**Hand-over after the visit to the tilers' merchant group**

They want a manual tile cutter under their own label: a hand tool that scores a ceramic or porcelain tile and snaps it along the score, dry and without power. Their customers are floor and wall tilers who carry it from van to room every day.

What they asked for:

- **Tiles:** up to 800 x 800 mm, 6 to 12 mm thick, cut anywhere across, including the middle. A full tile must lie level without being held.
- **Accuracy:** score straight within 0.5 mm, and square within 2 mm over 800 mm.
- **Widths:** strips down to 20 mm. Repeat cuts from 80 to 280 mm wide without measuring each tile.
- **Effort:** hard porcelain needs about 1,000 N on the tile to part. That may take no more than 250 N at the handle.
- **Abuse:** people lean on these tools. 350 N at the handle should leave nothing bent or marked.
- **Carrying:** 13 kg at most, and packed within 1,200 x 350 x 300 mm for the van rack.
- **Life:** 50,000 cuts in grit and damp. Play that comes with wear must be taken up on site with ordinary keys.
- **Wheel:** the scoring wheels they stock, 22 mm across, 6 mm wide, 6 mm bore.

Volume is 20,000 a year. To hit their shelf price it must leave us at 70 euros or less, packing excluded.

For whoever picks this up: we have presses, brakes, laser cutting, welding, lathes, mills, a long-bed router, grinding, plastic and rubber moulding, pressure die-casting, and paint and plating lines. Suppliers cover extrusions, sintered parts, castings in other metals, springs, bearings and fasteners. Steel reaches us only as stock bar, tube and sheet; nobody will draw us a special section.

## Design

## What the tile asks for

Scoring needs a wheel that runs straight under light force. Snapping needs 1,000 N on both sides of the score, over a hard line beneath it. At 250 N on the handle, the ratio must be at least 4:1.

I put the grip's middle 336 to 350 mm behind the pivot and the breaker foot 62 to 69 mm behind it, measured level. That gives 5.6:1 on a 6 mm tile and 4.9:1 on 12 mm. The load cases follow, on the 6 mm tile and with the rail still straight:

- **Full effort:** 250 N x 5.6 = 1,400 N on the tile, and 1,400 − 250 = 1,150 N lifting the pivot.
- **Leaning:** 350 N gives 1,960 N on the tile and about 1,600 N lifting the pivot.

So the rail is pulled up, not pressed down, and the base closes the loop.

## Choices that fix the layout

| Question | Chosen | Alternative | Why it loses |
|---|---|---|---|
| What guides the wheel? | One waisted steel rail, 3.5 kg | Two plain rods | The same bending stress needs two 22 mm rods: 6.4 kg, and the tool reaches 14.1 kg |
| What is the base? | Aluminium extrusion, 3.4 kg | Folded 3 mm steel tray, 180 x 24 mm | (180 + 48) x 1,000 x 3 mm is 5.4 kg: 13.2 kg in all, before it has a breaking ridge |
| How does the carriage run? | Ball bearings | Plastic slides | 40 N down on the grip lifts the pivot by 280 N; on 45° faces at a friction of 0.2 that drags 80 N |
| What presses the tile? | Foot hinged on the scoring lever | Separate breaking lever | A second casting, pivot and grip, against the cost aim |

## A rail that is pulled upward

The rail is 22 mm wide, 24 mm high and 11 mm at its waist. Its section modulus is 2,000 mm³ and its bolts are 1,038 mm apart. Leaning at mid-span gives 1,600 x 1,038 / 4 / 2,000 = 208 MPa. As the rail rises the lever's ratio grows, and the stress can reach about 290 MPa; C45 steel yields above 300.

At full effort the rail rises 5.3 mm (FL³/48EI), or 6.8 mm under 1,465 N once the ratio has grown to 6.9:1. It therefore lies on only 10 mm of each post, under a conical spring washer, so that it bends without prying the post. The posts lean outward, which leaves more stroke between them.

Since no drawn section can be had, the rail is grooved from stock bar. Its two grooved sides are alike, so one router program cuts both.

## Keeping the wheel on its line

Two bearings roll on top of the rail. Four more run on the 45° slopes under its head and hold the carriage down. The pair almost under the pivot takes most of the lift, about 750 N each at full effort, so these are 19 mm bearings and the other two are 16 mm.

A leaf spring and screw press the top pair down. Two side bearings on eccentric bushes close on the rail's lower edges. Ordinary spanners and hex keys reset all this on site.

The rail passes through a window in the lever's leg, so the wheel hangs in the rail's own plane. Thrust washers beside the pivot leave the lever 0.1 mm each way.

## Scoring and snapping with one lever

During the score the foot trails on the front edges of its rubber pads. When the lever is lifted it drops under the wheel; pressed down, it holds the wheel 4 to 5 mm clear of the tile.

The pads start 13 mm from the score, so they catch a 20 mm strip. The sole slopes 1° a side, lowest at its tips, so a wide tile is pressed far out.

A roller in the lever's window lands on the rail when the wheel runs off the tile. It keeps the wheel 3.8 mm above the ridge.

The ridge is extruded with the base, which serves the cost aim: no separate bar to fit and align. It stands 0.8 mm above the rubber bed, which yields while the tile bends.

## Holding and measuring a big tile

The bed is 180 mm wide, and an 800 mm tile cut in the middle overhangs it by 310 mm each side. A swinging arm on each side pivots 400 mm behind the fence, level with that tile's middle, reaches 417 mm from the score and stands on its own leg. Folded, it lies along the base. For a shallow tile laid with its long side across, the arm's seat slides forward along the base once its two screws are loosened.

The fence is a moulded cap, also for cost. A machined casting would be stiffer, but two pegs 140 mm apart in jig-drilled holes square the plastic one. Steel sleeves carry the screws' clamping through it. A sliding side stop sets repeat widths; scales in the fence serve narrow strips.

## Materials and processes at 20,000 a year

| Pieces | Material and process | What it asks of the shape |
|---|---|---|
| Base | 6063-T6, extruded, drilled, anodised | One section, even walls |
| Rail | C45 bar, routed, blackened and oiled | Straight tracks |
| Posts, carriage, lever, foot, arms, arm seats | A380, die-cast, machined or drilled, powder-coated | Draft, cored lumps, ribs |
| Caps | ABS, moulded | Even walls, cored undersides |
| Knobs; grip | Nylon over a bolt; soft TPE | Draft; a core along the bore |
| Bed and arm pads | EPDM, compression-moulded | Open texture |
| Breaker pads, buffers | EPDM sheet, die-cut | Flat outlines |
| Eccentric bushes | Sintered steel, seat ground | One step, straight walls |
| Leaf; scales; side stop | Spring stainless; aluminium; S355, all stamped | One thickness |
| Nut bars, slot nuts | S235 flat bar, tapped, zinc-plated | Stock flats |

One post casting serves both ends, which saves a die. Bearings, scoring wheel, pins, spacers, shoulder screws, inserts, rubber feet, fasteners, shim rings and the strap for the van are bought in standard sizes. The strap and the four spare shim rings aren't in the model yet.

## Order of assembly

1. Stick on the feet and slide the nuts and nut bars into the base.
2. Fit the caps, bed pads, posts, arms and side stop.
3. Build the lever with grip, wheel, roller and foot.
4. Load the carriage with its bearings, pin the lever in it, and thread it on to the rail.
5. Bolt the rail to the posts, then set the preload and the bushes.
6. Tighten the post bolts with the wheel over the ridge at both ends, and make a test cut.
7. Take off the side stop, strap it on the bed and pack four shim rings with the tool.

## Check against the brief

| Target | Verdict |
|---|---|
| 800 mm tile, 6 to 12 mm, lying level | Met: what a 20 mm strip leaves of a full tile has its centre of mass at 780 / 2 = 390 mm. From pivots 109 mm off the score, the 294 mm arms, swung out square, carry to 109 + 294 = 403 mm. Arms 30 mm shorter would carry to 373 mm and let the tile tip for strips under 800 − 2 x 373 = 54 mm, and a pivot away from the tile's middle for wider ones too. There is 870 mm of bed, and the wheel can start behind the tile's rear edge |
| Straight within 0.5 mm | To be tested: about 0.3 mm of play estimated at the wheel |
| Square within 2 mm | To be tested: 0.2 mm of drilling error over 140 mm is 1.1 mm in 800 |
| 20 mm strips | To be tested: the pad covers 7 mm of the strip |
| Repeat widths 80 to 280 mm | Met: 63 to 310 mm |
| 1,000 N for 250 N | Met: 205 N on 12 mm, the worst case |
| 350 N leaves no damage | **Missed:** the rail's 290 MPa is within a twentieth of the 305 that normalised C45 guarantees, so its bar must be ordered with a certified yield, and the bearings under the pivot see 1,040 N, and more at mid-span, against a static rating of about 950. Bearings rated a fifth above 350 / 170 x 950 = 1,960 N must replace them, on thicker axles and in a wider carriage with a thicker bridge corner, which would otherwise see 94 x 1,960 / 750 = 246 MPa where A380 yields at about 160. At 1,960 N that corner must be tested for bending. A 19 mm bearing would press the rail's tracks at 0.418 x √(1,960 x 210,000 / (6 x 9.5)) = 1,120 MPa, where C45 starts to yield at about 1.8 x 305 = 550, so they must be hardened, then tested for dents. The posts and lever have yet to be calculated at 350 N. The bearings' size, the room for them beside the lever and the corner's thickness have still to be worked out; the model below has none of this, and can't be released without it |
| 13 kg | Met: 11.2 kg |
| 1,200 x 350 x 300 mm packed | Met with the side stop off: 1,076 x 246 x 262 mm, lever down. Left on, the stop makes it 439 mm wide, so for the van it lies lengthwise on the bed. A 700 mm hook-and-loop strap, packed with the tool, holds it there: the way round base, folded arms and stop is about 2 x (246 + 44) = 580 mm |
| 50,000 cuts | To be tested in grit and damp, with the larger bearings, hardened tracks and thicker corner in |
| Play reset with ordinary keys | Met but for the pivot's bores: screws and eccentric bushes reset the carriage on the rail. The lever's side play at its thrust washers has no such adjustment, so four shim rings, 8 x 14 x 0.1 mm, come with the tool. They are slipped in beside the washers once the lock screw is slackened and the pivot bolt drawn. Wear in the carriage's pivot bores can't be taken up: it needs bushes that can be changed on site |
| 22 x 6 x 6 mm wheel | Met: 6.1 mm fork gap, M6 axle |
| 70 euros | Not costed; the one-piece ridge, shared post and moulded fence serve it, but parts, tooling and assembly must be added up before release |

I accept the limit on thin tiles; the other points stay open:

- Until the larger bearings are in, the races may mark from about 320 N on the grip, and from about 250 N at mid-span, where the rising rail increases the lever's ratio. Against the stop roller, with the foot trailing, about 170 N is enough.
- The roller rules out scoring tiles under about 5 mm.
- The corner under the carriage's bridge is the casting to watch: an estimated 94 MPa at full effort, and 94 x 1,465 / 1,150 = 120 at mid-span, against a fatigue range of about 120. Its new thickness must lower this too.
- The rear end of the stroke has no buffer, and a lever lowered there lands the foot on the post bolts. It needs a buffer that stops the foot short of them.
- The bearings' own seals are the only protection against grit. If the life test shows them worn, the carriage needs wipers.

design.py (build123d, millimetres) builds the pieces and their assembly, and ends with product, the parts list, where each made piece names the folder of its shop programs. Its other words: bodies: what moves as one, the first standing still; joins: how the copies of a body hold; joints: a tree, each at 0 in the pose drawn; after: joints that move first; holds_by: the pair that keeps a setting, or hand, or load; stops: copies that meet at the end of a range; couples: gears, screws, belts and cables; order: each copy with the way it comes from, and how far; show: about six seconds of the product at work; comes_out: pulls right out; carries: the load of its use; yearly: how many are made in a year; spec: the ratings, loads, sizes and flows of such a product. Part 1 of 2:

FILE: design.py
"""Manual single-rail tile cutter, 800 mm cut. The fence end is +x."""
from math import asin, cos, degrees, radians, sin, sqrt, tan

from build123d import *


DRAFT, CORE_DRAFT, WALL = 1.5, 2.5, 2.5
SIDES = (-1, 1)
UP, DOWN = (Align.CENTER, Align.CENTER, Align.MIN), (Align.CENTER, Align.CENTER, Align.MAX)

# Base and bed
LENGTH = 1012
BASE_X, BASE_L, BASE_W, BASE_Z, DECK = 3, 1000, 180, 3, 27
WEB_Y, MID_WEB, RIDGE_W, RIDGE_TOP = 37, 2, 4, 33.8  # the breaking ridge is extruded with the base
GROOVE_Z, GROOVE_H = 15, 10
PAD_T, PAD_PITCH, PAD_RELIEF = 6, 5, 0.7
BED = DECK + PAD_T
CAP_L, CAP_Z, CAP_TOP = 35, 1, 40
FENCE_X, FENCE_W, FENCE_SCREW, FENCE_HOLE = 905, 224, (930, 30), 6.6
FRONT_CAP_HALF = [(LENGTH + 0.5, 92, 10), (972, FENCE_W / 2 + 0.5, 20), (FENCE_X, FENCE_W / 2 + 0.5, 4), (FENCE_X, 14, 3.5), (938, 6, 4)]
PEG_AT, PEG_HOLE = (FENCE_SCREW[0], 70), 8  # two pegs in jig-drilled holes hold the fence square
SCALE_X, SCALE_Y, SCALE_T, SCALE_R, SCALE_HOLE = (908, 938), (15, 109), 0.8, 1.5, 12.5
SCALE_Z = CAP_TOP - 1
NUT_BAR, NUT_BAR_END, SLOT_NUT = (85, 35, 8), 12, (40, 16, 6)
SPACER_D, SLEEVE_D, SLEEVE_L = 16, 10, SCALE_Z - DECK  # steel tubes carry the post bolts' and fence screws' clamping through the caps

# Posts and rail
POST_BOLT, POST_HOLE_D, POST_BOSS, POST_SPOT_D, POST_STEP_Y = (21, 19), 9, 9, 18, (9.5, 37)
POST_LIP, POST_SEAT_W, STOCK = 2.5, 22.2, 0.4
POST_LAND = 10  # the rail lies on this length only, so that it bends without prying the post
RAIL_W, RAIL_H, RAIL_FLANGE, RAIL_WAIST, RAIL_Z = 22, 24, 4, 11, 128
RAIL_L, RAIL_BOLT_X, RAIL_HOLE, RAIL_THREAD = 1076, -13, 6.6, 16
RAIL_WASHER_H = 2  # a conical spring washer, 2.5 high when free, keeps the bolt's tension as the rail bends
POST_H = RAIL_Z - RAIL_H / 2 - CAP_TOP
POST_BACK = [(-26, POST_H + 6), (-26, 44, 25), (-4, 9, 12), (-4, -4)]

# Carriage, about the lever's pivot in x and the rail's middle in z
CARRIAGE_X, PIVOT_Z, PIVOT_D = 740, 25, 8.03
CARRIAGE_PARTING, BRIDGE_Z, BRIDGE_TOP, EAR_Y = -2, 13.5, 32, 30
HEAD_SEAT_Y, NUT_SEAT_Y, PIVOT_SEAT_D, END_FLOAT = -21.5, 29, 14, 0.05  # the pivot's lock nut sets the end float
EAR_FACE, LUG_FACE, THRUST_D, THRUST_T = 13.1, 11, 14, 2  # machined faces with a thrust washer between them
EAR_CUT_AT, EAR_CUT_D = (-19, 31), 56  # the sweep of the cutter that faces the ears
EAR_RIB_X, EAR_WALL_Y = (4, 9), 17.5  # a rib and a thick inner wall tie each ear to the bridge, as the main bearings spread them
BEARING_D, BEARING_W = 16, 5  # bearing 625-2RS
MAIN_D, MAIN_W = 19, 6  # bearing 635-2RS, under the pivot, where the breaking force pulls
TOP_X, TOP_Y, TOP_Z = 24, 6.5, (RAIL_H + BEARING_D) / 2 - 0.02  # pressed on the rail
SLANT_X, SLANT_SEAT, SLANT_HEAD, AXLE_HOLE, AXLE_THREAD = (-6, 68), 4, 18.3, 5.1, 10.5
TRACK_Y, TRACK_Z = (RAIL_W + RAIL_WAIST) / 4, RAIL_H / 2 - RAIL_FLANGE - (RAIL_W - RAIL_WAIST) / 4
SIDE_D, SIDE_BORE = 17, 9  # bearing 689-2RS, set against the rail by an eccentric bush
SIDE_X, SIDE_Y, SIDE_SEAT, SIDE_THREAD = 24, (RAIL_W + SIDE_D) / 2, -6.5, 9.5
THROW, BUSH_D, BUSH_L, BUSH_BORE, BUSH_HEX = 0.4, 8.99, 5.1, 5.05, (12, 2.5)  # the seat is ground, a close slip fit in the 689's bore
LUG_X, LUG_Z, LUG_DRAFT = 41, 14, 1  # the stroke ends on rubber buffers, with the wheel past the fence
BUFFER_Y, BUFFER_Z, BUFFER_T, BUFFER_R = (12.3, 21), (-21, -10), 6, 1.5
LEAF_X, LEAF_Y, LEAF_Z, LEAF_T, LEAF_R, LEAF_GAP = (15.5, 37.5), (-3.2, 3.2), TOP_Z + 2.35, 0.8, 1, 0.05
PRELOAD_X = 35

# Lever, about its pivot
DROP, LIFT = -2, 20
ROLLER_X, ROLLER_D, ROLLER_L = -38, 12, 28  # a roller in the window lands on the rail and keeps the wheel off ridge and fence
ROLLER_AT = (ROLLER_X, (RAIL_H / 2 + ROLLER_D / 2 - PIVOT_Z + ROLLER_X * sin(radians(DROP))) / cos(radians(DROP)))
ROLLER_HOLE, ROLLER_FLOOR = 7.98, -19.5  # reamed from the far side for a pressed 8 dowel
FOOT_AT, WHEEL_AT = (-53, -82), (-43, -103)
WHEEL_D, WHEEL_W, FORK_Y, FORK_GAP, FORK_TOP = 22, 6, 7.5, 6.1, -99  # scoring wheel 22 x 6 x 6
GRIP_AT, GRIP_SLOPE, GRIP_L, GRIP_D = (-303, 80.5), 12.5, 124, 28
SPIGOT_D, GRIP_BORE_D, BARB = 20, 19.6, 0.4
LEG_LEAN, CHEEK_Y, LUG_Y, NECK_Y, LOCK_LEAN, LOCK_BOSS, SPIGOT_END = 22, 22, 12.5, 11, 20, 19, 427
NECK_FACE, FACING_D = 13.2, 16  # spot-faced bosses centre the foot
# Each thrust washer drops down a pocket in the lug, whose round end holds it within 0.1 of the pivot's axis
THRUST_POCKET = [(0, (FACING_D - THRUST_D) / 2 - 0.1), (0, 24)]
ARM_TOP = [(-301, 89), (-228, 75, 160), (-140, 92.5, 200), (-45, 59, 55), (-24, 22)]
ARM_BOTTOM = [(-54, 10), (-148, 57.5, 145), (-207, 53.5, 115), (-305, 70.5)]
CHEEK = [(-50, 35, 3), (-13, 19.5, 3), (-43, -28, 35), (-39, -51, 5), (-26, -58, 3), (-31, -71, 3), (-77, -53, 3), (-76.5, -28, 25)]
CHEEK_SLOT = [(-52, 1, 3), (-44, -2, 3), (-56, -30, 20), (-55, -49, 4), (-68, -44, 4), (-66, -28, 20)]
NECK = [(-65, -56), (-63.5, -91.5, 9), (-46, -92, 9), (-35, -68)]
LUG = [(-30, 25.5), (13, 7, 10), (5, -13.5, 10), (-38, 3)]

# Breaker foot, about its bolt
FOOT_SOLE, FOOT_TIP_Y, FOOT_EAR_Y, FOOT_SPOT_D, M6_FIT = -34, 57, 17.4, 12, 6.2
FOOT_GAP_Y, FOOT_CUT_Z, FOOT_CUT_D = NECK_FACE + 0.2, 13.5, 42  # the ears' inner faces are milled
SOLE_VEE, SOLE_FLAT_Y = 1, 12  # the sole is a shallow vee, so that wide tiles are pressed far out and strips at their edge
SOLE_TOP = FOOT_SOLE + (FOOT_TIP_Y - SOLE_FLAT_Y) * tan(radians(SOLE_VEE))
FOOT_PAD, FOOT_PAD_T = [(-15.5, 13, 2), (24.5, 13, 3), (20.5, 56.5, 9), (-11, 56.5, 9)], 4  # it stands 1 ahead of the toe, and trails on the tile

# Support arms: pivot x, side and opening angle
ARMS = [(FENCE_X - 400, -1, 19), (FENCE_X - 400, 1, 24.5)]  # level with the middle of an 800 tile
ARM_L, ARM_W, ARM_Y, ARM_SKIRT, ARM_PAD_T = 294, 28, 109, 20, 3
ARM_DECK, ARM_WALL, ARM_SHOULDER, ARM_PIVOT_HOLE = BED - ARM_PAD_T, 4.5, 6, 8.2
SEAT_Z, SEAT_TOP, SEAT_T, SEAT_SCREW, SEAT_HOLE, SEAT_SPOT_D, SEAT_SPOT_T = 4.9, 10, 4, 11, 5.5, 9, 3.6

# Side stop
STOP_X, STOP_Y, STOP_T, STOP_R = (941, 977), (-180, 259), 2.5, 2
STOP_FACE, STOP_TIP, STOP_LIP_X, STOP_LIP = -142, 815, 900, 8.5
BEAD_AT, BEAD, BEAD_H = (897, -163), (76, 4, 1.9), 1
SLOT_X, SLOT_Y, SLOT_W = 963, (-161, 250), 6.4
HOOK_Y, HOOK_W, HOOK_REACH, STOP_PLAY = 69, 14, 2.5, 0.2  # hooks on the cap keep the loosened stop level
KNOB_Y, KNOB_STEM, KNOB_H, KNOB_BOLT_Z = 82, 12, 21, 14
INSERT_D, INSERT_L = 8, 12  # heat-set inserts M6 in tapered holes, drawn without their knurls
KNOB_Z = CAP_TOP + STOP_T + 1.6
TICK_W, TICK_DEPTH = 0.4, 0.2
# A die's marks stand 1.5 thicknesses apart, so the ticks are coarser than millimetres
STOP_TICKS = [(STOP_FACE + width, 7 if width % 10 == 0 else 4) for width in range(5, 315, 5)]  # measured from the lip
SCALE_TICKS = [(y, 8 if y % 10 == 0 else 4) for y in range(18, 108, 2)]


def outline(points):
    """A face through the points; a third number rounds that corner."""
    turning = sum(a[0] * b[1] - a[1] * b[0] for a, b in zip(points, points[1:] + points[:1]))
    with BuildSketch(mode=Mode.PRIVATE) as face:
        Polygon(*[p[:2] for p in points[::1 if turning > 0 else -1]], align=None)
        for x, y, radius in (p for p in points if p[2:] and p[2]):
            fillet(face.vertices().sort_by_distance((x, y, 0))[0], radius)
    return face.sketch


def both_sides(half):
    return [*half, *((-y, *rest) for y, *rest in reversed(half))]


def across(half):
    return [*half, *((x, -y, *rest) for x, y, *rest in reversed(half))]


def prism(plane, shape, amount, taper=0, both=False, edge=0):
    """A sketch, or a list of points, extruded from the plane; edge rounds the rim of its far face."""
    with BuildPart(mode=Mode.PRIVATE) as part:
        extrude(outline(shape) if isinstance(shape, list) else shape, abs(amount))
        if taper:
            draft(part.faces() - part.faces().filter_by(Plane.XY), Plane.XY, taper)
        if edge:
            fillet(part.edges().group_by(Axis.Z)[-1], edge)
        if both or amount < 0:
            mirror(about=Plane.XY, mode=Mode.ADD if both else Mode.REPLACE)
    return plane * part.part


def block(x, y, z, radius=0, taper=DRAFT, edge=0):
    """A drafted block that is x by y at z[0] and narrows toward z[1]."""
    return prism(Plane.XY.offset(z[0]), [(x[i], y[j], radius) for i, j in ((0, 0), (1, 0), (1, 1), (0, 1))], z[1] - z[0], taper, edge=edge)


def drawn(*sections):
    """A solid through sections (x, points) across the length."""
    with BuildPart(mode=Mode.PRIVATE) as part:
        for x, points in sections:
            with BuildSketch(Plane.YZ.offset(x)):
                add(outline(points))
        loft(ruled=True)
    return part.part


def bosses(places, d, z, taper=DRAFT, mode=Mode.ADD):
    """Round bosses that are d across at z[0] and narrow toward z[1]."""
    boss = prism(Plane.XY.offset(z[0]), Face(Wire.make_circle(d / 2)), z[1] - z[0], taper)
    with Locations(*places):
        add(boss, mode=mode)


def slot(a, b, width):
    with BuildSketch(mode=Mode.PRIVATE) as face:
        SlotCenterPoint(((a[0] + b[0]) / 2, (a[1] + b[1]) / 2), b, width)
    return face.sketch


def pair(x, y):
    return [(x, side * y) for side in SIDES]


def base_section():
    slot_w, slot_h = SLOT_NUT[2] + 1, SLOT_NUT[1] + 1
    slot_y = BASE_W / 2 - WALL - slot_w
    with BuildSketch() as section:
        with Locations((0, GROOVE_Z)):
            Rectangle(BASE_W, DECK - BASE_Z)
            for inner, outer in ((MID_WEB / 2, WEB_Y), (WEB_Y + WALL, slot_y - WALL)):
                with GridLocations(inner + outer, 0, 2, 1):
                    RectangleRounded(outer - inner, DECK - BASE_Z - 2 * WALL, 0.5, mode=Mode.SUBTRACT)
            with GridLocations(2 * slot_y + slot_w, 0, 2, 1):  # T-slots for the arm seats
                RectangleRounded(slot_w, slot_h, 0.5, mode=Mode.SUBTRACT)
            with GridLocations(BASE_W, 0, 2, 1):
                Rectangle(8, GROOVE_H, mode=Mode.SUBTRACT)
            RectangleRounded(8, 2.4, 0.5)  # ledges for the nut bars
            with GridLocations(2 * WEB_Y - 1, 0, 2, 1):
                RectangleRounded(5, 2.4, 0.5)
        add(outline(both_sides([(RIDGE_W / 2, DECK), (RIDGE_W / 2, RIDGE_TOP, 1.5)])))
    return section.sketch


POST_HOLES = pair(*POST_BOLT) + pair(LENGTH - POST_BOLT[0], POST_BOLT[1])
DECK_HOLES = [(POST_HOLES, POST_HOLE_D), (pair(*FENCE_SCREW), FENCE_HOLE), (pair(*PEG_AT), PEG_HOLE)]


def make_base():
    with BuildPart() as base:
        extrude(Plane.YZ.offset(BASE_X) * base_section(), BASE_L, dir=(1, 0, 0))
        for places, d in DECK_HOLES:
            bosses(places, d, (DECK - WALL, DECK), 0, Mode.SUBTRACT)
    return base.part


NUT_BAR_THREADS = [((0, 0), 8), ((LENGTH - POST_BOLT[0] - FENCE_SCREW[0], FENCE_SCREW[1] - POST_BOLT[1]), 6)]


def make_nut_bar():
    # It takes a post bolt and a fence screw, and is turned over for the other side
    with BuildPart() as bar:
        with Locations((NUT_BAR[0] / 2 - NUT_BAR_END, 0)):
            Box(*NUT_BAR)
        for at, d in NUT_BAR_THREADS:
            with Locations(at):
                Hole(d / 2)
    return bar.part


def make_slot_nut():
    with BuildPart() as nut:
        Box(*SLOT_NUT, align=UP)
        with GridLocations(2 * SEAT_SCREW, 0, 2, 1):
            Hole(5 / 2)
    return nut.part


def serration(length, t, pitch):
    teeth = int((length - 2) / pitch)
    crests = [((teeth - k) * pitch / 2, t - PAD_RELIEF * (1 - k % 2)) for k in range(2 * teeth + 1)]
    return [(-length / 2, 0), (length / 2, 0), (length / 2, t - PAD_RELIEF), *crests, (-length / 2, t - PAD_RELIEF)]


def textured_mat(length, width, t, pitch):
    """A rubber mat with a face of low pyramids."""
    with BuildPart(mode=Mode.PRIVATE) as mat:
        for plane, size, depth, mode in ((Plane.XZ, length, width, Mode.ADD), (Plane.YZ, width, length, Mode.INTERSECT)):
            with BuildSketch(plane):
                Polygon(*serration(size, t, pitch), align=None)
            extrude(amount=depth / 2, both=True, mode=mode)
    return mat.part


BED_PAD = (FENCE_X - CAP_L - 1, (BASE_W - RIDGE_W) / 2 - 0.5)


def make_bed_pad():
    return textured_mat(*BED_PAD, PAD_T, PAD_PITCH)


def base_room(x):
    """The room that the base and its ridge take under a cap."""
    with BuildPart(mode=Mode.PRIVATE) as room:
        add(block(x, (-BASE_W / 2 - 0.8, BASE_W / 2 + 0.8), (CAP_Z - 2, DECK), taper=1))
        add(drawn(*[(end, both_sides([(3, DECK), (2.6, RIDGE_TOP + 0.6)])) for end in (x[0] + 2, x[1] - 2)]))
    return room.part


def rear_cap_hollow():
    inside = BASE_W / 2 - WALL
    with BuildPart(mode=Mode.PRIVATE) as hollow:
        add(block((BASE_X, CAP_L - 2 - 0.8), (-inside, inside), (DECK, CAP_TOP - WALL), 1, 1))
        for y in (-67, -46, -POST_BOLT[1], POST_BOLT[1], 46, 67):  # ribs
            add(block((0, CAP_L), (y - 0.9, y + 0.9), (CAP_TOP - WALL, DECK), taper=0.6), mode=Mode.SUBTRACT)
        bosses(pair(*POST_BOLT), SPACER_D + 4.4, (CAP_TOP - WALL, DECK), 1, Mode.SUBTRACT)
        bosses(pair(*POST_BOLT), SPACER_D + 0.6, (DECK, CAP_TOP), 0.6)
        add(base_room((BASE_X - 0.5, CAP_L + 20)))
    return hollow.part


def make_rear_cap():
    with BuildPart() as cap:
        add(block((-0.4, CAP_L + 0.4), (-BASE_W / 2 - 0.2, BASE_W / 2 + 0.2), (CAP_Z, CAP_TOP), 1, 0.75))
        add(rear_cap_hollow(), mode=Mode.SUBTRACT)
        with Locations(*[(BASE_X + 1.5, side * (BASE_W / 2 - 1.5), GROOVE_Z) for side in SIDES]):
            Box(5, 2.4, GROOVE_H - 0.4)  # tabs in the side grooves
    return cap.part


GUIDE_X, HOOK_Z = STOP_X[1] + STOP_PLAY, CAP_TOP + STOP_T + STOP_PLAY


def front_cap_hollow():
    bolts, knobs = pair(LENGTH - POST_BOLT[0], POST_BOLT[1]), pair(SLOT_X, KNOB_Y)
    with BuildPart(mode=Mode.PRIVATE) as hollow:
        with BuildSketch(Plane.XY.offset(CAP_Z)):
            add(outline(across(FRONT_CAP_HALF)))
            offset(amount=-WALL)
        extrude(amount=CAP_TOP - WALL - 0.5 - CAP_Z, taper=1)
        top = (CAP_TOP - WALL, DECK)
        for y in (-KNOB_Y, -56, -FENCE_SCREW[1], FENCE_SCREW[1], 56, KNOB_Y):  # ribs
            add(block((FENCE_X, LENGTH), (y - 0.9, y + 0.9), top, taper=0.6), mode=Mode.SUBTRACT)
        for x in (SLOT_X, bolts[0][0]):
            add(block((x - 0.9, x + 0.9), (-FENCE_W / 2, FENCE_W / 2), top, taper=0.6), mode=Mode.SUBTRACT)
        for places, d in ((bolts, SPACER_D + 4.4), (knobs, INSERT_D + 7), (pair(*FENCE_SCREW), SLEEVE_D + 4.4)):
            bosses(places, d, top, 1, Mode.SUBTRACT)
        for places, d in ((bolts, SPACER_D + 0.6), (pair(*FENCE_SCREW), SLEEVE_D + 0.15)):
            bosses(places, d, (DECK, CAP_TOP), 0.55)
        add(base_room((FENCE_X - 20, BASE_X + BASE_L + 0.8)))
        with Locations(*pair(*PEG_AT)):  # hollow pegs that fit their holes lengthwise
            add(prism(Plane.XY.offset(top[0]), slot((-0.5, 0), (0.5, 0), PEG_HOLE - 0.85), DECK - WALL - top[0], 0.5), mode=Mode.SUBTRACT)
        bosses(pair(*PEG_AT), 4.4, (DECK - WALL, top[0] - 0.5), 0.75)
        for y in (-HOOK_Y, HOOK_Y):  # windows under the hooks
            add(block((GUIDE_X - HOOK_REACH - 0.6, GUIDE_X + 0.1), (y - HOOK_W / 2 - 0.5, y + HOOK_W / 2 + 0.5), (top[0] - 1, HOOK_Z), taper=1))
    return hollow.part


def make_front_cap():
    with BuildPart() as cap:
        add(prism(Plane.XY.offset(CAP_Z), across(FRONT_CAP_HALF), CAP_TOP - CAP_Z, 1))
        add(block((GUIDE_X, GUIDE_X + 2.5), (-104, 104), (CAP_TOP, CAP_TOP + 2), 1))  # guides the stop
        for side in SIDES:
            y = (side * HOOK_Y - HOOK_W / 2, side * HOOK_Y + HOOK_W / 2)
            add(block((GUIDE_X - HOOK_REACH, GUIDE_X + 3), y, (CAP_TOP, HOOK_Z + WALL), taper=1))
            ramp = [(side * (FENCE_W / 2 + out), CAP_TOP + up) for out, up in ((-2, 0), (2, -3), (2, 0))]  # leads the stop's arm on
            add(prism(Plane.YZ.offset(FENCE_X), ramp, LENGTH - FENCE_X), mode=Mode.SUBTRACT)
            y = sorted((side * (SCALE_Y[0] - 0.2), side * (SCALE_Y[1] + 0.2)))
            add(block((SCALE_X[0] - 0.2, SCALE_X[1] + 0.2), y, (SCALE_Z, CAP_TOP), SCALE_R, 0), mode=Mode.SUBTRACT)
        add(block((STOP_X[0] - 3, STOP_X[0] + 1), (-0.3, 0.3), (CAP_TOP - 0.3, CAP_TOP), taper=0), mode=Mode.SUBTRACT)  # the stop's index
        add(front_cap_hollow(), mode=Mode.SUBTRACT)
        bosses(pair(SLOT_X, KNOB_Y), INSERT_D, (CAP_TOP, DECK), 0.5, Mode.SUBTRACT)  # for the inserts
    return cap.part


def make_scale(side):
    with BuildPart() as plate:
        add(block(SCALE_X, sorted(side * y for y in SCALE_Y), (0, SCALE_T), SCALE_R, 0))
        with Locations((FENCE_SCREW[0], side * FENCE_SCREW[1])):
            Hole(SCALE_HOLE / 2)
        with BuildSketch(Plane.XY.offset(SCALE_T)):
            for y, length in SCALE_TICKS:
                with Locations((SCALE_X[0] + 1 + length / 2, side * y)):
                    Rectangle(length, TICK_W)
        extrude(amount=-TICK_DEPTH, mode=Mode.SUBTRACT)
    return plate.part


def make_near_scale():
    return make_scale(-1)


def make_far_scale():
    return make_scale(1)


def post_sole_cores():
    # Bolt holes, and pockets under their bosses
    with BuildPart(mode=Mode.PRIVATE) as cores:
        bosses(pair(*POST_BOLT), 9.8, (0, POST_BOSS + 2), CORE_DRAFT)
        for x, y in pair(*POST_BOLT):
            out = 1 if y > 0 else -1
            add(block((-0.5, x - 8.5), sorted((y - 9 * out, y + 15 * out)), (0, 4.5), 2.5, 5, 1))
            add(block((x - 6, x + 7), sorted((y + 8 * out, y + 15 * out)), (0, 4.5), 2.5, 5, 1))
    return cores.part

def post_seat_core():
    # The rail's seat with its stock, a lead for the tapped hole, and a pin that thins the boss
    with BuildPart(mode=Mode.PRIVATE) as core:
        add(block((-60, 30), (-RAIL_W / 2 + STOCK / 2, RAIL_W / 2 - STOCK / 2), (POST_H + 4, POST_H + STOCK), taper=CORE_DRAFT))
        for x in ((-60, RAIL_BOLT_X - POST_LAND / 2), (RAIL_BOLT_X + POST_LAND / 2, 30)):
            add(block(x, (-RAIL_W / 2 - 0.5, RAIL_W / 2 + 0.5), (POST_H + 4, POST_H - 0.6), taper=CORE_DRAFT))
        bosses([(RAIL_BOLT_X, 0), (RAIL_BOLT_X - 8, 0)], 4.6, (POST_H + STOCK, POST_H - 10), 3)
    return core.part

def post_casting():
    """A channel that opens toward the bed, on a foot; d is the draft's share at each end."""
    def wall(d):
        return both_sides([(35 + d, 0), (16 + d, 44, 40), (16 + d, POST_H + POST_LIP - 1 + d, 1.5)])

    def channel(d):
        return both_sides([(30.5 - d, 0), (12 - d, 43, 30), (12 - d, POST_H - 7.5 - d, 1.9), (6 + d, POST_H - 7.5 - d, 1.9), (6 + d, POST_H - 14.5 - d, 4)])

    def strip(y, w, z, r):
        return drawn(*[(x, [(y - w - d, 0), (y + w + d, 0), (y + w + d, z + d, r), (y - w - d, z + d, r)]) for x, d in ((-27, 1.5), (31, 0))])

    def side_view(points):
        return prism(Plane.XZ, points, 60, both=True)

    with BuildPart() as post:
        add(drawn((-27, wall(1.2)), (11, wall(0.25))))
        with BuildPart(mode=Mode.SUBTRACT):
            add(drawn((-27, channel(1)), (11, channel(-0.5))))
            add(side_view([*[(x + 4.5, *rest) for x, *rest in POST_BACK], (40, -4), (40, POST_H + 6)]), mode=Mode.INTERSECT)
        add(side_view([(-2, POST_H + 6), (-2, 44, 40), (3.5, 16, 22), (12, 7), (12, POST_H + 6)]), mode=Mode.SUBTRACT)
        add(strip(0, 47, 5.8, 2))  # foot
        with BuildPart():  # middle rib
            add(strip(0, 3, 60, 0))
            add(side_view([(-26, 58), (-16, 57), (-3, 33, 70), (28, 4), (-26, 4)]), mode=Mode.INTERSECT)
        inner, outer = POST_STEP_Y
        for side in SIDES:  # raised steps for the bolts
            add(strip(side * (outer + inner) / 2, (outer - inner) / 2, POST_BOSS + 0.1, 1))
        add(side_view([*POST_BACK, (40, -4), (40, POST_H + 6)]), mode=Mode.INTERSECT)
        add([post_sole_cores(), post_seat_core()], mode=Mode.SUBTRACT)
    return post.part


def make_post():
    with BuildPart() as post:
        add(post_casting())
        with Locations((0, 0, POST_H)):
            Box(80, POST_SEAT_W, 10, align=UP, mode=Mode.SUBTRACT)
        bosses(pair(*POST_BOLT), POST_SPOT_D, (POST_BOSS, POST_BOSS + 3), 0, Mode.SUBTRACT)
        with Locations((RAIL_BOLT_X, 0, POST_H)):
            Hole(6 / 2, RAIL_THREAD)
    return post.part


RAIL_SLOPE = (RAIL_W - RAIL_WAIST) / 2
RAIL_HALF = [(RAIL_W / 2, RAIL_H / 2), (RAIL_W / 2, RAIL_H / 2 - RAIL_FLANGE), (RAIL_WAIST / 2, RAIL_H / 2 - RAIL_FLANGE - RAIL_SLOPE)]
RAIL_SECTION = both_sides(across(RAIL_HALF))
RAIL_SPAN = LENGTH - 2 * RAIL_BOLT_X


def make_rail():
    with BuildPart() as rail:
        add(prism(Plane.YZ, RAIL_SECTION, RAIL_L / 2, both=True))
        with GridLocations(RAIL_SPAN, 0, 2, 1):
            Hole(RAIL_HOLE / 2)
    return rail.part


def slant(x, side):
    """An inclined axle where it passes the middle of the rail's track, with z along it, outward."""
    return Pos(x, side * TRACK_Y, TRACK_Z) * Rot(-45 * side, 0, 0) * Pos(0, side * (MAIN_D if x == SLANT_X[0] else BEARING_D) / 2, 0)


def carriage_tunnel():
    """The rail's passage; its slopes are the seats of the inclined bearings."""
    seat = TRACK_Y + TRACK_Z + SLANT_SEAT * sqrt(2)
    return prism(Plane.YZ, both_sides([(24.9, -14), (24.5, seat - 24.5), (12.9, seat - 12.9), (12.5, BRIDGE_Z)]), 120, both=True)


def carriage_pockets():
    # Cored from below, round the bearings' bosses and for the top bearings and their leaf
    with BuildPart(mode=Mode.PRIVATE) as pockets:
        for x in ((-1, EAR_RIB_X[0] + 0.1), (EAR_RIB_X[1] - 0.1, 18.9), (29.1, 34), (41.5, 64), (72, 78)):
            add(block((x[0] - 0.7, x[1] + 0.7), (14.6, 27.7), (-14, 7), 2.5, 2, 0.8))
        for x, y, top in (((-0.9, EAR_RIB_X[0]), (15.4, 26.9), PIVOT_Z - PIVOT_SEAT_D / 2 - 2), ((EAR_RIB_X[1], 18.8), (EAR_WALL_Y, 26.9), 31.5),
                          ((29.2, 33.9), (15.4, 22), 13), ((41.6, 63.9), (15.4, 22), 13)):
            add(block(x, y, (6, top), 1.7, 2, 0.6))
        add(block((SIDE_X - 10.2, SIDE_X + 10.2), (20, 36), (-14, SIDE_SEAT), 1, 3))
        ledge = LEAF_Z + LEAF_T
        arch = [(TOP_X - 8.5, ledge), (TOP_X + 8.5, ledge), (TOP_X + 4.5, TOP_Z + 9.5, 4), (TOP_X - 4.5, TOP_Z + 9.5, 4)]
        add(prism(Plane.XZ, arch, 11, both=True) & block((0, 40), (TOP_Y - 3, TOP_Y + 3.2), (ledge, BRIDGE_TOP), taper=3))
        mirror(about=Plane.XZ)
        add(block((TOP_X - 9.3, TOP_X + 9.3), (-10.4, 10.4), (BRIDGE_Z, ledge), 1, CORE_DRAFT))
        add(block((TOP_X - 3, TOP_X + 3), (-12.7, 12.7), (BRIDGE_Z, ledge), 1, 3))
        add(block((LEAF_X[0] + 2, LEAF_X[1] + 0.8), (-4.1, 4.1), (BRIDGE_Z, ledge + 1.4), 1, CORE_DRAFT))
    return pockets.part


def pivot_cores():
    """Leads for the pivot hole and the recess of its bolt's head."""
    near = turned([(0, 12), (3.2, 12), (3.6, 0.5 - HEAD_SEAT_Y), (6.3, 0.5 - HEAD_SEAT_Y), (7, 34), (0, 34)])
    far = turned([(0, 12), (3, 12), (3.8, 34), (0, 34)])
    return [facing((0, PIVOT_Z), 0, -1) * near, facing((0, PIVOT_Z), 0, 1) * far]


def carriage_casting():
    low, head = CARRIAGE_PARTING, TRACK_Y + TRACK_Z + SLANT_HEAD * sqrt(2)
    with BuildPart() as body:
        add(block((-11, 82), (-31.5, 31.5), (low, 10.5), 4, edge=1.5))  # sills
        add(block((-11, 82), (-31.5, 31.5), (low, -10), 4, 12))
        add(block((-10.5, 22.5), (-EAR_Y, EAR_Y), (5, 35.5), 3.5, edge=2))  # ears
        with BuildPart():  # shoulders, with slanted seats for the front axles
            add(prism(Plane.YZ, both_sides([(25, 5), (24.6, 14.4, 1.5), (12, 19)]), 82))
            with BuildPart():
                add(prism(Plane.YZ, both_sides([(30.6, 5), (30.4, head - 30.4), (head - 17, 17)]), 82))
                add(block((SLANT_X[1] - 4.8, 80), (-35, 35), (5, 20)), mode=Mode.INTERSECT)
            add(prism(Plane.XZ, [(15, 5), (72.8, 5), (72.3, 19, 1), (15, 20)], 35, both=True), mode=Mode.INTERSECT)
        add(prism(Plane.YZ, both_sides([(12.4, BRIDGE_Z), (12.8, 36)]), 100, both=True), mode=Mode.SUBTRACT)
        with BuildPart():  # bridge over the top bearings
            add(prism(Plane.XZ, [(3, 10), (41.5, 10), (41, BRIDGE_TOP, 2), (12.3, BRIDGE_TOP, 2), (12, 20.5), (3, 18)], 15, both=True))
            with BuildSketch(Plane.XY.offset(10)):  # its back leans clear of the lever and blends into the ears
                RectangleRounded(14, 26, 4)
            extrude(amount=12, dir=(0.4, 0, 1), mode=Mode.SUBTRACT)
            add(prism(Plane.YZ, both_sides([(14.3, 10), (14, 26, 3), (9, BRIDGE_TOP, 3)]), 60), mode=Mode.INTERSECT)
        add([carriage_tunnel(), carriage_pockets(), *pivot_cores()], mode=Mode.SUBTRACT)
        with Locations(*[slant(SLANT_X[1], side) * Pos(0, 0, SLANT_HEAD) for side in SIDES]):  # room for the front axles' heads
            Cylinder(4.6, 5, align=UP, mode=Mode.SUBTRACT)
        for side in SIDES:
            add(block((-24, -7), sorted((side * 25.5, side * 30)), (low, -8), 1.5, 3, 1))  # tails of the sills
            # Bosses of the side bearings, and lugs that carry the buffers
            add(block((SIDE_X - 5, SIDE_X + 5), sorted((side * 13.5, side * 25)), (6, SIDE_SEAT), 0, 2))
            with BuildPart():
                add(block((LUG_X - 6.2, LUG_X), (-30, 30), (LUG_Z, BUFFER_Z[0]), 0, LUG_DRAFT))
                lug = [(11.7, LUG_Z), (14, LUG_Z), (26, 0), (25.6, -10), (BUFFER_Y[1], BUFFER_Z[0]), (BUFFER_Y[0], BUFFER_Z[0])]
                add(prism(Plane.YZ, [(side * y, z) for y, z in lug], 60), mode=Mode.INTERSECT)
        bosses(pair(SIDE_X, SIDE_Y), 4, (SIDE_SEAT, SIDE_SEAT + 13), CORE_DRAFT, Mode.SUBTRACT)  # leads for their threads
    return body.part


def make_carriage():
    with BuildPart() as body:
        add(carriage_casting())
        with Locations(Plane.XZ.shift_origin((0, 0, PIVOT_Z))):
            Cylinder(PIVOT_D / 2, 80, mode=Mode.SUBTRACT)
            with Locations((0, 0, -HEAD_SEAT_Y)):
                Cylinder(PIVOT_SEAT_D / 2, 12, align=UP, mode=Mode.SUBTRACT)
            with Locations((0, 0, -NUT_SEAT_Y)):
                Cylinder(PIVOT_SEAT_D / 2, 12, align=DOWN, mode=Mode.SUBTRACT)
        with Locations(facing(EAR_CUT_AT, 0, 1)):
            Cylinder(EAR_CUT_D / 2, 2 * EAR_FACE, mode=Mode.SUBTRACT)
        for side in SIDES:
            with Locations(slant(SLANT_X[0], side)):
                Cylinder(5 / 2, SLANT_SEAT + AXLE_THREAD, align=UP, mode=Mode.SUBTRACT)
            with Locations(slant(SLANT_X[1], side)):
                Cylinder(AXLE_HOLE / 2, SLANT_HEAD + 1, align=UP, mode=Mode.SUBTRACT)
            with Locations((SIDE_X, side * SIDE_Y, SIDE_SEAT)):
                Cylinder(5 / 2, SIDE_THREAD, align=UP, mode=Mode.SUBTRACT)
        with Locations((PRELOAD_X, 0, BRIDGE_TOP), (TOP_X, 0, BRIDGE_TOP)):
            Hole(4 / 2, 10)
    return body.part


def make_bush(seat=BUSH_D):
    # Its hexagon turns the side bearing against the rail, and the axle screw locks it
    flats, flange = BUSH_HEX
    with BuildPart() as bush:
        with BuildSketch():
            RegularPolygon(flats / 2, 6, major_radius=False)
        extrude(amount=flange)
        Cylinder(seat / 2, flange + BUSH_L, align=UP)
        with Locations((-THROW, 0)):
            Hole(BUSH_BORE / 2)
    return bush.part


def make_buffer():
    return block(BUFFER_Y, BUFFER_Z, (0, BUFFER_T), BUFFER_R, 0)


def make_leaf():
    # It lies over the top bearings' pin, between a ledge and the preload screw
    return block(LEAF_X, LEAF_Y, (0, LEAF_T), LEAF_R, 0)


GRIP_PLACE = Pos(GRIP_AT[0], 0, GRIP_AT[1]) * Rot(0, GRIP_SLOPE - 90, 0)


LEG = Rot(0, LEG_LEAN - 90, 0)  # x runs up the leg, z from its front to its back
WINDOW_Y, WINDOW_FLOOR = 14.2, -70.3


def leg_core(x, y, back, radius=2, edge=0, taper=1.2):
    """A pocket from the leg's front that is x by y at its far end."""
    grow = (back + 20) * tan(radians(taper))
    return LEG * block((x[0] - grow, x[1] + grow), (y[0] - grow, y[1] + grow), (-20, back), radius and radius + grow, taper, edge)


def window():
    """The rail passes here."""
    return leg_core((WINDOW_FLOOR, -11.5), (-WINDOW_Y, WINDOW_Y), 61, 0)


def window_sill():
    """Cut from the back of the window's floor, so that it meets the rail when the lever is fully lifted."""
    def floor(x):
        return x, (x * sin(radians(LIFT)) - PIVOT_Z - RAIL_H / 2) / cos(radians(LIFT))
    with BuildPart(mode=Mode.PRIVATE) as sill:
        add(prism(Plane.XZ, [floor(-100), floor(0), (0, 200), (-500, 200), (-500, floor(-100)[1])], 40, both=True))
        add(LEG * prism(Plane.YZ.offset(WINDOW_FLOOR), both_sides([(WINDOW_Y, 20), (WINDOW_Y + 10, 480)]), -45), mode=Mode.INTERSECT)
    return sill.part


def head_room(y):
    return leg_core((-11.8, 7.6), y, 55.5, 0)


def leg_pockets():
    # They thin the lever's head, nose and neck from the front
    return [leg_core((-16, 8.2), (-4.5, 4.5), 57, edge=1), leg_core((16.5, 25.5), (-4.3, 4.3), 59.5, edge=1),
            leg_core((-100, -83), (-4.5, 4.5), 24, edge=1), leg_core((-88, -79), (-3.5, 3.5), 30.5, 1.5), leg_core((-125, -99.8), (-2, 2), 30, 0, taper=0.8)]


def lever_casting():
    side_view = Plane.XZ
    with BuildPart() as lever:
        add(prism(side_view, ARM_TOP + ARM_BOTTOM, 8.5, DRAFT, True, 1.2))
        with BuildPart():  # spigot with three barbs for the grip
            r = SPIGOT_D / 2
            barbs = [point for k in (1, 2, 3) for point in ((r, 29 * k - 2.4), (r + BARB, 29 * k - 2.2), (r, 29 * k - 0.2))]
            add(GRIP_PLACE * turned([(0, -2), (r, -2), *barbs, (r, GRIP_L - 2), (0, GRIP_L - 2)]))
            split(bisect_by=Plane(LEG).offset(SPIGOT_END), keep=Keep.BOTTOM)
        add(prism(side_view, CHEEK, CHEEK_Y, DRAFT, True, 1.5))
        add(prism(side_view, NECK, NECK_Y, DRAFT, True, 1))
        add(prism(side_view, Pos(*FOOT_AT) * Face(Wire.make_circle(6.5)), NECK_FACE + STOCK, DRAFT, True))
        with BuildSketch(mode=Mode.PRIVATE) as fork:  # the wheel's fork; its spur keeps the foot's heel off the wheel
            add([slot(FOOT_AT, WHEEL_AT, 15), slot(FOOT_AT, (FOOT_AT[0], -98), 12)])
        add(prism(side_view, fork.sketch, FORK_Y, DRAFT, True))
        with BuildPart():  # pivot lug
            add(prism(side_view, LUG, 13, DRAFT, True))
            add(LEG * block((-20, 20), (-LUG_Y, LUG_Y), (55.5, -20), 0, 1.2), mode=Mode.INTERSECT)
        with Locations(Rot(0, -LOCK_LEAN, 0) * Pos(0, 0, 6)):
            Cylinder(4.5, LOCK_BOSS - 6, align=UP)
        with BuildSketch(mode=Mode.PRIVATE) as panel:
            add(outline(ARM_TOP + ARM_BOTTOM))
            offset(amount=-3.5)
            add(outline([(-300, 50), (-300, 100), (-29, 100), (-67, 0)]), mode=Mode.INTERSECT)
            corners = panel.vertices().sort_by(Axis.X)
            fillet(corners[:2] + corners[-2:], 3)
        with BuildPart(mode=Mode.SUBTRACT):
            add(prism(side_view.offset(8.5), panel.sketch, -6, 4, edge=1))
            add(prism(side_view.offset(CHEEK_Y), CHEEK_SLOT, -9, CORE_DRAFT))
            for k in range(4):  # pockets in the spigot
                add(prism(side_view.offset(10), Pos(*GRIP_AT) * Rot(0, 0, -GRIP_SLOPE) * slot((-6 - 29 * k, 0), (-20.5 - 29 * k, 0), 12), -7.5, 4, edge=1))
            mirror(about=side_view)
        add([window(), window_sill(), head_room((-18, -LUG_Y)), head_room((LUG_Y, 18)), *leg_pockets()], mode=Mode.SUBTRACT)
    return lever.part


LEVER_HOLES = [((0, 0), PIVOT_D), (FOOT_AT, M6_FIT), (WHEEL_AT, 6)]


def make_lever():
    with BuildPart() as lever:
        add(lever_casting())
        with BuildSketch(Plane.XZ):
            for at, d in LEVER_HOLES:
                with Locations(at):
                    Circle(d / 2)
        extrude(amount=15, both=True, mode=Mode.SUBTRACT)
        with BuildSketch(Plane.XZ.offset(LUG_FACE), Plane.XZ.offset(-LUG_FACE - THRUST_T)):
            add(slot(*THRUST_POCKET, FACING_D))
        extrude(amount=THRUST_T, mode=Mode.SUBTRACT)
        with Locations(*[facing(FOOT_AT, side * NECK_FACE, side) for side in SIDES]):
            Cylinder(FACING_D / 2, 2, align=UP, mode=Mode.SUBTRACT)
        with Locations(facing(ROLLER_AT, ROLLER_FLOOR, 1)):
            Cylinder(ROLLER_HOLE / 2, 2 * CHEEK_Y, align=UP, mode=Mode.SUBTRACT)
        with Locations(facing(WHEEL_AT, 0, -1)):  # the far prong is tapped, the near one clears
            Cylinder(M6_FIT / 2, 15, align=UP, mode=Mode.SUBTRACT)
        with Locations(LEG * Pos(FORK_TOP - 15, 0, 10)):
            Box(30, FORK_GAP, 60, mode=Mode.SUBTRACT)
        with Locations(Rot(0, -LOCK_LEAN, 0)):
            Cylinder(5 / 2, LOCK_BOSS, align=UP, mode=Mode.SUBTRACT)
    return lever.part


GRIP_BORE = [(0, 0), (GRIP_BORE_D / 2, 0), (GRIP_BORE_D / 2, GRIP_L - 3.5), (2, GRIP_L - 3.5), (2, GRIP_L), (0, GRIP_L)]


def make_grip():
    r = GRIP_D / 2
    with BuildPart() as grip:
        with BuildSketch(Plane.XZ):
            end = [(17, GRIP_L, 1.5), (17, GRIP_L - 4.5, 1.5), (r, GRIP_L - 7, 2)]
            flange = [(r, 17, 8), (18.5, 9, 1), (18.5, 6.5), (22.5, 5.5, 1.5), (22.5, 1.5, 1.5)]
            groove = [(16.5, 0.5), (15.5, 7, 0.8), (13.2, 7, 0.8), (13, 0)]
            add(outline(GRIP_BORE[1:5] + end + flange + groove))
        revolve(axis=Axis.Z)
        with BuildPart(mode=Mode.SUBTRACT):  # three rings of eight finger pockets
            with BuildSketch(*[Plane.YZ.rotated((0, 0, 22.5 + 45 * k)).offset(r - 2) for k in range(8)]):
                with Locations(*[(0, 36 + 29 * row) for row in range(3)]):
                    RectangleRounded(6.5, 25, 2.5)
            extrude(amount=2.5, taper=-25)
            Cylinder(r - 1.5, GRIP_L, align=UP, mode=Mode.SUBTRACT)
    return grip.part


def under_sole():
    vee = [(80, -60), (80, SOLE_TOP - (80 - SOLE_FLAT_Y) * tan(radians(SOLE_VEE))), (SOLE_FLAT_Y, SOLE_TOP)]
    return prism(Plane.YZ, both_sides(vee), 80, both=True)


def breaker_casting():
    def wings(down):
        slope = [(58, FOOT_SOLE - 10), (58, FOOT_SOLE + 8.5 - down), (20, FOOT_SOLE + 20 - down, 10)]
        return prism(Plane.YZ, both_sides(slope), 30, both=True)

    with BuildPart() as foot:
        add(prism(Plane.XY.offset(FOOT_SOLE), across([(-18, 17, 4), (-14.5, 28, 25), (-11.5, FOOT_TIP_Y, 9), (19.5, FOOT_TIP_Y, 9), (23, 18, 20)]), 22, DRAFT))
        add(wings(0), mode=Mode.INTERSECT)
        upper = foot.edges().filter_by(lambda edge: min(v.Z for v in edge.vertices()) > FOOT_SOLE + 1)
        fillet(upper - upper.filter_by(Axis.X), 2.5)
        add(prism(Plane.XY.offset(FOOT_SOLE), across([(-21, 8, 15), (-18, 19, 4), (-5, 19, 4)]), 21, DRAFT, edge=2))  # heel
        with BuildPart():  # ears
            add(prism(Plane.XZ, [(-14, FOOT_SOLE), (-7.5, 8, 7.5), (6, 8, 7.5), (21, -24), (21.5, FOOT_SOLE)], 20, both=True))
            add(block((-30, 30), (-18.8, 18.8), (FOOT_SOLE, 10)), mode=Mode.INTERSECT)
        with BuildPart():  # gussets
            add(prism(Plane.YZ, both_sides([(34, -19), (17, -9)]), 3, both=True))
            add(block((-2.2, 2.2), (-40, 40), (-20, -8)), mode=Mode.INTERSECT)
        add(block((-12.6, 40), (-13.3, 13.3), (10, FOOT_SOLE), 5), mode=Mode.SUBTRACT)
        with BuildPart(mode=Mode.SUBTRACT):  # the wings are cored between ribs
            for y, back, front in (((17, 33), -11, 18), ((36, 52), -9, 17)):
                for x in ((back, -1.5), (1.5, 8.5), (11.5, front)):
                    add(block(x, y, (FOOT_SOLE, -16), 2, CORE_DRAFT))
            add(wings(4.5), mode=Mode.INTERSECT)
            mirror(about=Plane.XZ)
        add(under_sole(), mode=Mode.SUBTRACT)
    return foot.part


def make_breaker():
    with BuildPart() as foot:
        add(breaker_casting())
        with Locations(*[Plane(origin=(0, side * (FOOT_EAR_Y + 3), 0), z_dir=(0, side, 0)) for side in SIDES]):
            CounterBoreHole(M6_FIT / 2, FOOT_SPOT_D / 2, 3, 10)
        with Locations(facing((0, FOOT_CUT_Z), 0, 1)):
            Cylinder(FOOT_CUT_D / 2, 2 * FOOT_GAP_Y, mode=Mode.SUBTRACT)
    return foot.part


def make_breaker_pad():
    with BuildPart() as pad:
        with BuildSketch():
            add(outline(FOOT_PAD))
        extrude(amount=FOOT_PAD_T / 2, both=True)
    return pad.part


ARM_LEG_X = -ARM_L - 5

def arm_casting():
    bay = (ARM_L - 14) / 5
    with BuildPart() as arm:
        add(prism(Plane.XY.offset(ARM_SKIRT), slot((-ARM_L, 0), (0, 0), ARM_W), ARM_DECK - ARM_SKIRT, 2, edge=0.4))
        for k in range(5):  # bays between ribs
            add(block((-12 - k * bay - bay + 2.5, -12 - k * bay), (ARM_WALL - ARM_W / 2, ARM_W / 2 - ARM_WALL), (ARM_SKIRT, ARM_DECK - WALL), 4, 4, 1), mode=Mode.SUBTRACT)
        bosses([(0, 0)], 18.5, (ARM_SKIRT, SEAT_TOP), CORE_DRAFT)
        add(prism(Plane.XY.offset(ARM_SKIRT), Pos(ARM_LEG_X, 0) * Face(Wire.make_circle(7.5)), -ARM_SKIRT, 2, edge=2))  # leg
        bosses([(ARM_LEG_X, 0)], 9, (ARM_DECK, 4), CORE_DRAFT, Mode.SUBTRACT)  # cores the leg
        bosses([(0, 0)], 12.5, (ARM_DECK, ARM_SKIRT), CORE_DRAFT, Mode.SUBTRACT)  # cores the head
        bosses([(0, 0)], 4.6, (SEAT_TOP, ARM_SKIRT), 3, Mode.SUBTRACT)  # lead for the pivot's thread
    return arm.part


def make_arm():
    with BuildPart() as arm:
        add(arm_casting())
        Hole(6 / 2)
    return arm.part

def make_arm_pad():
    with BuildPart() as pad:
        with BuildSketch():
            SlotCenterToCenter(ARM_L, ARM_W - 1.5)
        extrude(amount=ARM_PAD_T - PAD_RELIEF)
        add(textured_mat(ARM_L + 12, ARM_W - 6, ARM_PAD_T, PAD_PITCH))
    return pad.part


SEAT_BACK = ARM_Y - BASE_W / 2


def seat_casting():
    """An angle whose back lies on the base's side; the arm stands on its shelf."""
    with BuildPart() as seat:
        add(prism(Plane.XY.offset(SEAT_Z), both_sides([(17.5, SEAT_BACK + 2), (17.5, SEAT_BACK - 8, 4), (12, -12, 8)]), DECK - 1 - SEAT_Z, DRAFT))
        profile = [(-15, SEAT_Z), (SEAT_BACK, SEAT_Z), (SEAT_BACK, DECK - 1), (SEAT_BACK - SEAT_T + 0.3, DECK - 1, 1), (SEAT_BACK - SEAT_T - 0.1, SEAT_TOP, 0.6), (-15, SEAT_TOP)]
        add(prism(Plane.YZ, profile, 20, both=True), mode=Mode.INTERSECT)
    return seat.part


def make_seat():
    with BuildPart() as seat:
        add(seat_casting())
        Hole(ARM_PIVOT_HOLE / 2)
        with Locations(*[Plane(origin=(side * SEAT_SCREW, SEAT_BACK - SEAT_SPOT_T - 2, GROOVE_Z), z_dir=(0, -1, 0)) for side in SIDES]):
            CounterBoreHole(SEAT_HOLE / 2, SEAT_SPOT_D / 2, 2, 10)
    return seat.part


STOP_ROOT = STOP_FACE - STOP_T - STOP_R
STOP_PLAN = [(STOP_X[0], STOP_Y[1], 3), (STOP_X[1], STOP_Y[1], 3), (STOP_X[1], STOP_Y[0], 2), (STOP_TIP + 40, STOP_Y[0], 120), (STOP_TIP, STOP_Y[0] + 10, 2)]
STOP_NECK = [(STOP_LIP_X, STOP_ROOT - 2, 1.5), (STOP_LIP_X + 4, STOP_ROOT - 2, 1.5), (STOP_LIP_X + 4, STOP_FACE, 1.5), (STOP_X[0], STOP_FACE, 2)]


def make_stop():
    with BuildPart() as stop:
        with BuildSketch():
            add(outline([*STOP_PLAN, (STOP_TIP, STOP_ROOT), (STOP_LIP_X, STOP_ROOT), *STOP_NECK]))
            with Locations((SLOT_X, sum(SLOT_Y) / 2)):
                SlotCenterToCenter(SLOT_Y[1] - SLOT_Y[0], SLOT_W, rotation=90, mode=Mode.SUBTRACT)
        extrude(amount=STOP_T)
        inner, foot = STOP_FACE - STOP_T, STOP_T - STOP_LIP  # the lip that the tile meets
        lip = [(STOP_ROOT - 1, 0), (inner, 0, STOP_R), (inner, foot), (STOP_FACE, foot), (STOP_FACE, STOP_T, STOP_R + STOP_T), (STOP_ROOT - 1, STOP_T)]
        add(prism(Plane.YZ.offset(STOP_TIP), lip, STOP_LIP_X - STOP_TIP))
        for z, mode in ((STOP_T, Mode.ADD), (0, Mode.SUBTRACT)):  # stiffening bead
            with BuildSketch(Plane.XY.offset(z)):
                with Locations(BEAD_AT):
                    RectangleRounded(*BEAD)
                offset(amount=BEAD_H)
            extrude(amount=BEAD_H, taper=45, mode=mode)
        with BuildSketch(Plane.XY.offset(STOP_T)):
            for y, length in STOP_TICKS:
                with Locations((STOP_X[0] + 2 + length / 2, y)):
                    Rectangle(length, TICK_W)
        extrude(amount=-TICK_DEPTH, mode=Mode.SUBTRACT)
    return stop.part


def knob_bolt():
    return Pos(0, 0, KNOB_BOLT_Z) * hex_bolt(6, 30)


def knob_hollow():
    with BuildPart(mode=Mode.PRIVATE) as hollow:
        bosses([at.position for at in PolarLocations(12, 3, 90)], 6.5, (KNOB_STEM, KNOB_H - WALL), 1)
    return hollow.part


def make_knob():
    with BuildPart() as knob:
        with BuildSketch(Plane.XY.offset(KNOB_STEM)) as head:
            Circle(8.5)
            with PolarLocations(8.5, 3, 90):
                SlotOverall(18, 11)
            fillet(head.vertices().filter_by(lambda v: v.center().length < 10), 6)
        extrude(amount=KNOB_H - KNOB_STEM, taper=2)
        fillet(knob.edges().group_by(Axis.Z)[-1], 1.5)
        bosses([(0, 0)], 13, (KNOB_STEM, 0), 1)
        add([knob_hollow(), knob_bolt()], mode=Mode.SUBTRACT)
    return knob.part


# Bought parts
HEX = {4: (7, 2.8), 5: (8, 3.5), 6: (10, 4), 8: (13, 5.3)}
SOCKET = {5: (8.5, 4), 6: (10, 5), 8: (13, 6)}
BUTTON = {4: (7.6, 2.2, 2.5), 5: (9.5, 2.75, 3), 6: (10.5, 3.3, 4)}


def turned(profile):
    with BuildPart(mode=Mode.PRIVATE) as part:
        with BuildSketch(Plane.XZ):
            add(outline(profile))
        revolve(axis=Axis.Z)
    return part.part


def ring(bore, outside, height):
    return turned([(bore / 2, 0), (outside / 2, 0), (outside / 2, height), (bore / 2, height)])


def hexagon(flats, height):
    with BuildPart(mode=Mode.PRIVATE) as part:
        with BuildSketch():
            RegularPolygon(flats / 2, 6, major_radius=False)
        extrude(amount=height)
        add(turned([(0, 0), (flats, 0), (flats * 0.48, height), (0, height)]), mode=Mode.INTERSECT)
    return part.part


def screw(head, d, length, key=0):
    with BuildPart(mode=Mode.PRIVATE) as part:
        add(head)
        Cylinder(d / 2, length, align=DOWN)
        if key:
            top = head.bounding_box().max.Z
            with BuildSketch(Plane.XY.offset(top)):
                RegularPolygon(key / 2, 6, major_radius=False)
            extrude(amount=-0.55 * top, mode=Mode.SUBTRACT)
    return part.part


def hex_bolt(d, length):
    return screw(hexagon(*HEX[d]), d, length)


def cap_screw(d, length):
    head, key = SOCKET[d]
    return screw(turned([(0, 0), (head / 2, 0), (head / 2, d, 0.1 * d), (0, d)]), d, length, key)


def dome(d, height):
    return turned([(0, 0), (d / 2, 0), (d / 2, 0.4 * height, 0.5), (0.3 * d, height, 1), (0, height)])


def button_screw(d, length):
    head, height, key = BUTTON[d]
    return screw(dome(head, height), d, length, key)


def nut(d, height, collar=0):
    with BuildPart(mode=Mode.PRIVATE) as part:
        add(hexagon(HEX[d][0], height))
        if collar:
            Cylinder(0.46 * HEX[d][0], collar, align=UP)
        Hole(d / 2)
    return part.part


def insert():
    return turned([(3, 0), (3, -INSERT_L), (INSERT_D / 2, -INSERT_L), (INSERT_D / 2, 0)])


def pan_screw():
    with BuildPart() as part:
        add(screw(dome(12, 4.6), 6, 25))
        with Locations((0, 0, 2.4)):
            for turn in (0, 90):
                Box(6, 1.2, 3, rotation=(0, 0, turn), align=UP, mode=Mode.SUBTRACT)
    return part.part


def shoulder_screw(head, shoulder, thread, key=0):
    """Each of head, shoulder and thread is a diameter and a length."""
    (head_d, high), (d, length) = head, shoulder
    body = turned([(0, -length), (d / 2, -length), (d / 2, 0), (head_d / 2, 0), (head_d / 2, high, 0.5), (0, high)])
    return screw(body, thread[0], length + thread[1], key)


def slotted_shoulder_screw():
    with BuildPart() as part:
        add(shoulder_screw((13, 3.1), (8, ARM_SHOULDER), (6, 9)))
        with Locations((0, 0, 1.6)):
            Box(14, 1.6, 2, align=UP, mode=Mode.SUBTRACT)
    return part.part


def set_screw():
    with BuildPart() as part:
        Cylinder(4 / 2, 8, align=DOWN)
        with BuildSketch():
            RegularPolygon(2 / 2, 6, major_radius=False)
        extrude(amount=-2.5, mode=Mode.SUBTRACT)
    return part.part


def rings(d, width, bore=5, race=8.5):
    """A bearing that stands on z = 0: its inner ring, and its outer ring with the balls and sunk seals."""
    inside, rim = race / 2 + 0.05, d / 2 - min(1.5, (d - race) / 5)
    outer = turned(across([(inside, width / 2 - 0.3), (rim, width / 2 - 0.3), (rim, width / 2), (d / 2, width / 2)]))
    return ring(bore, race, width), Pos(0, 0, width / 2) * outer


def spring_washer():
    return turned([(3.2, RAIL_WASHER_H - 1.4), (8, 0), (9, 0), (9, 1.4), (4.5, RAIL_WASHER_H), (3.2, RAIL_WASHER_H)])


def scoring_wheel():
    return turned([(5.1, 0.5), (8, 0.5), (9, 2), (WHEEL_D / 2, WHEEL_W / 2), (9, 4), (8, 5.5), (5.1, 5.5)])


def facing(at, y, side):
    """A place on a cross bolt, with z toward that side."""
    return Pos(at[0], y, at[1]) * Rot(-90 * side, 0, 0)


ON_CARRIAGE = Pos(CARRIAGE_X, 0, RAIL_Z)
ON_LEVER = ON_CARRIAGE * Pos(0, 0, PIVOT_Z)
ON_FOOT = ON_LEVER * Pos(FOOT_AT[0], 0, FOOT_AT[1])
ENDS = [Pos(0, 0, 0), Pos(LENGTH, 0, 0) * Rot(0, 0, 180)]
FLIP = Rot(180, 0, 0)
TOPS = [ON_CARRIAGE * facing((TOP_X, TOP_Z), side * (TOP_Y - BEARING_W / 2), side) for side in SIDES]
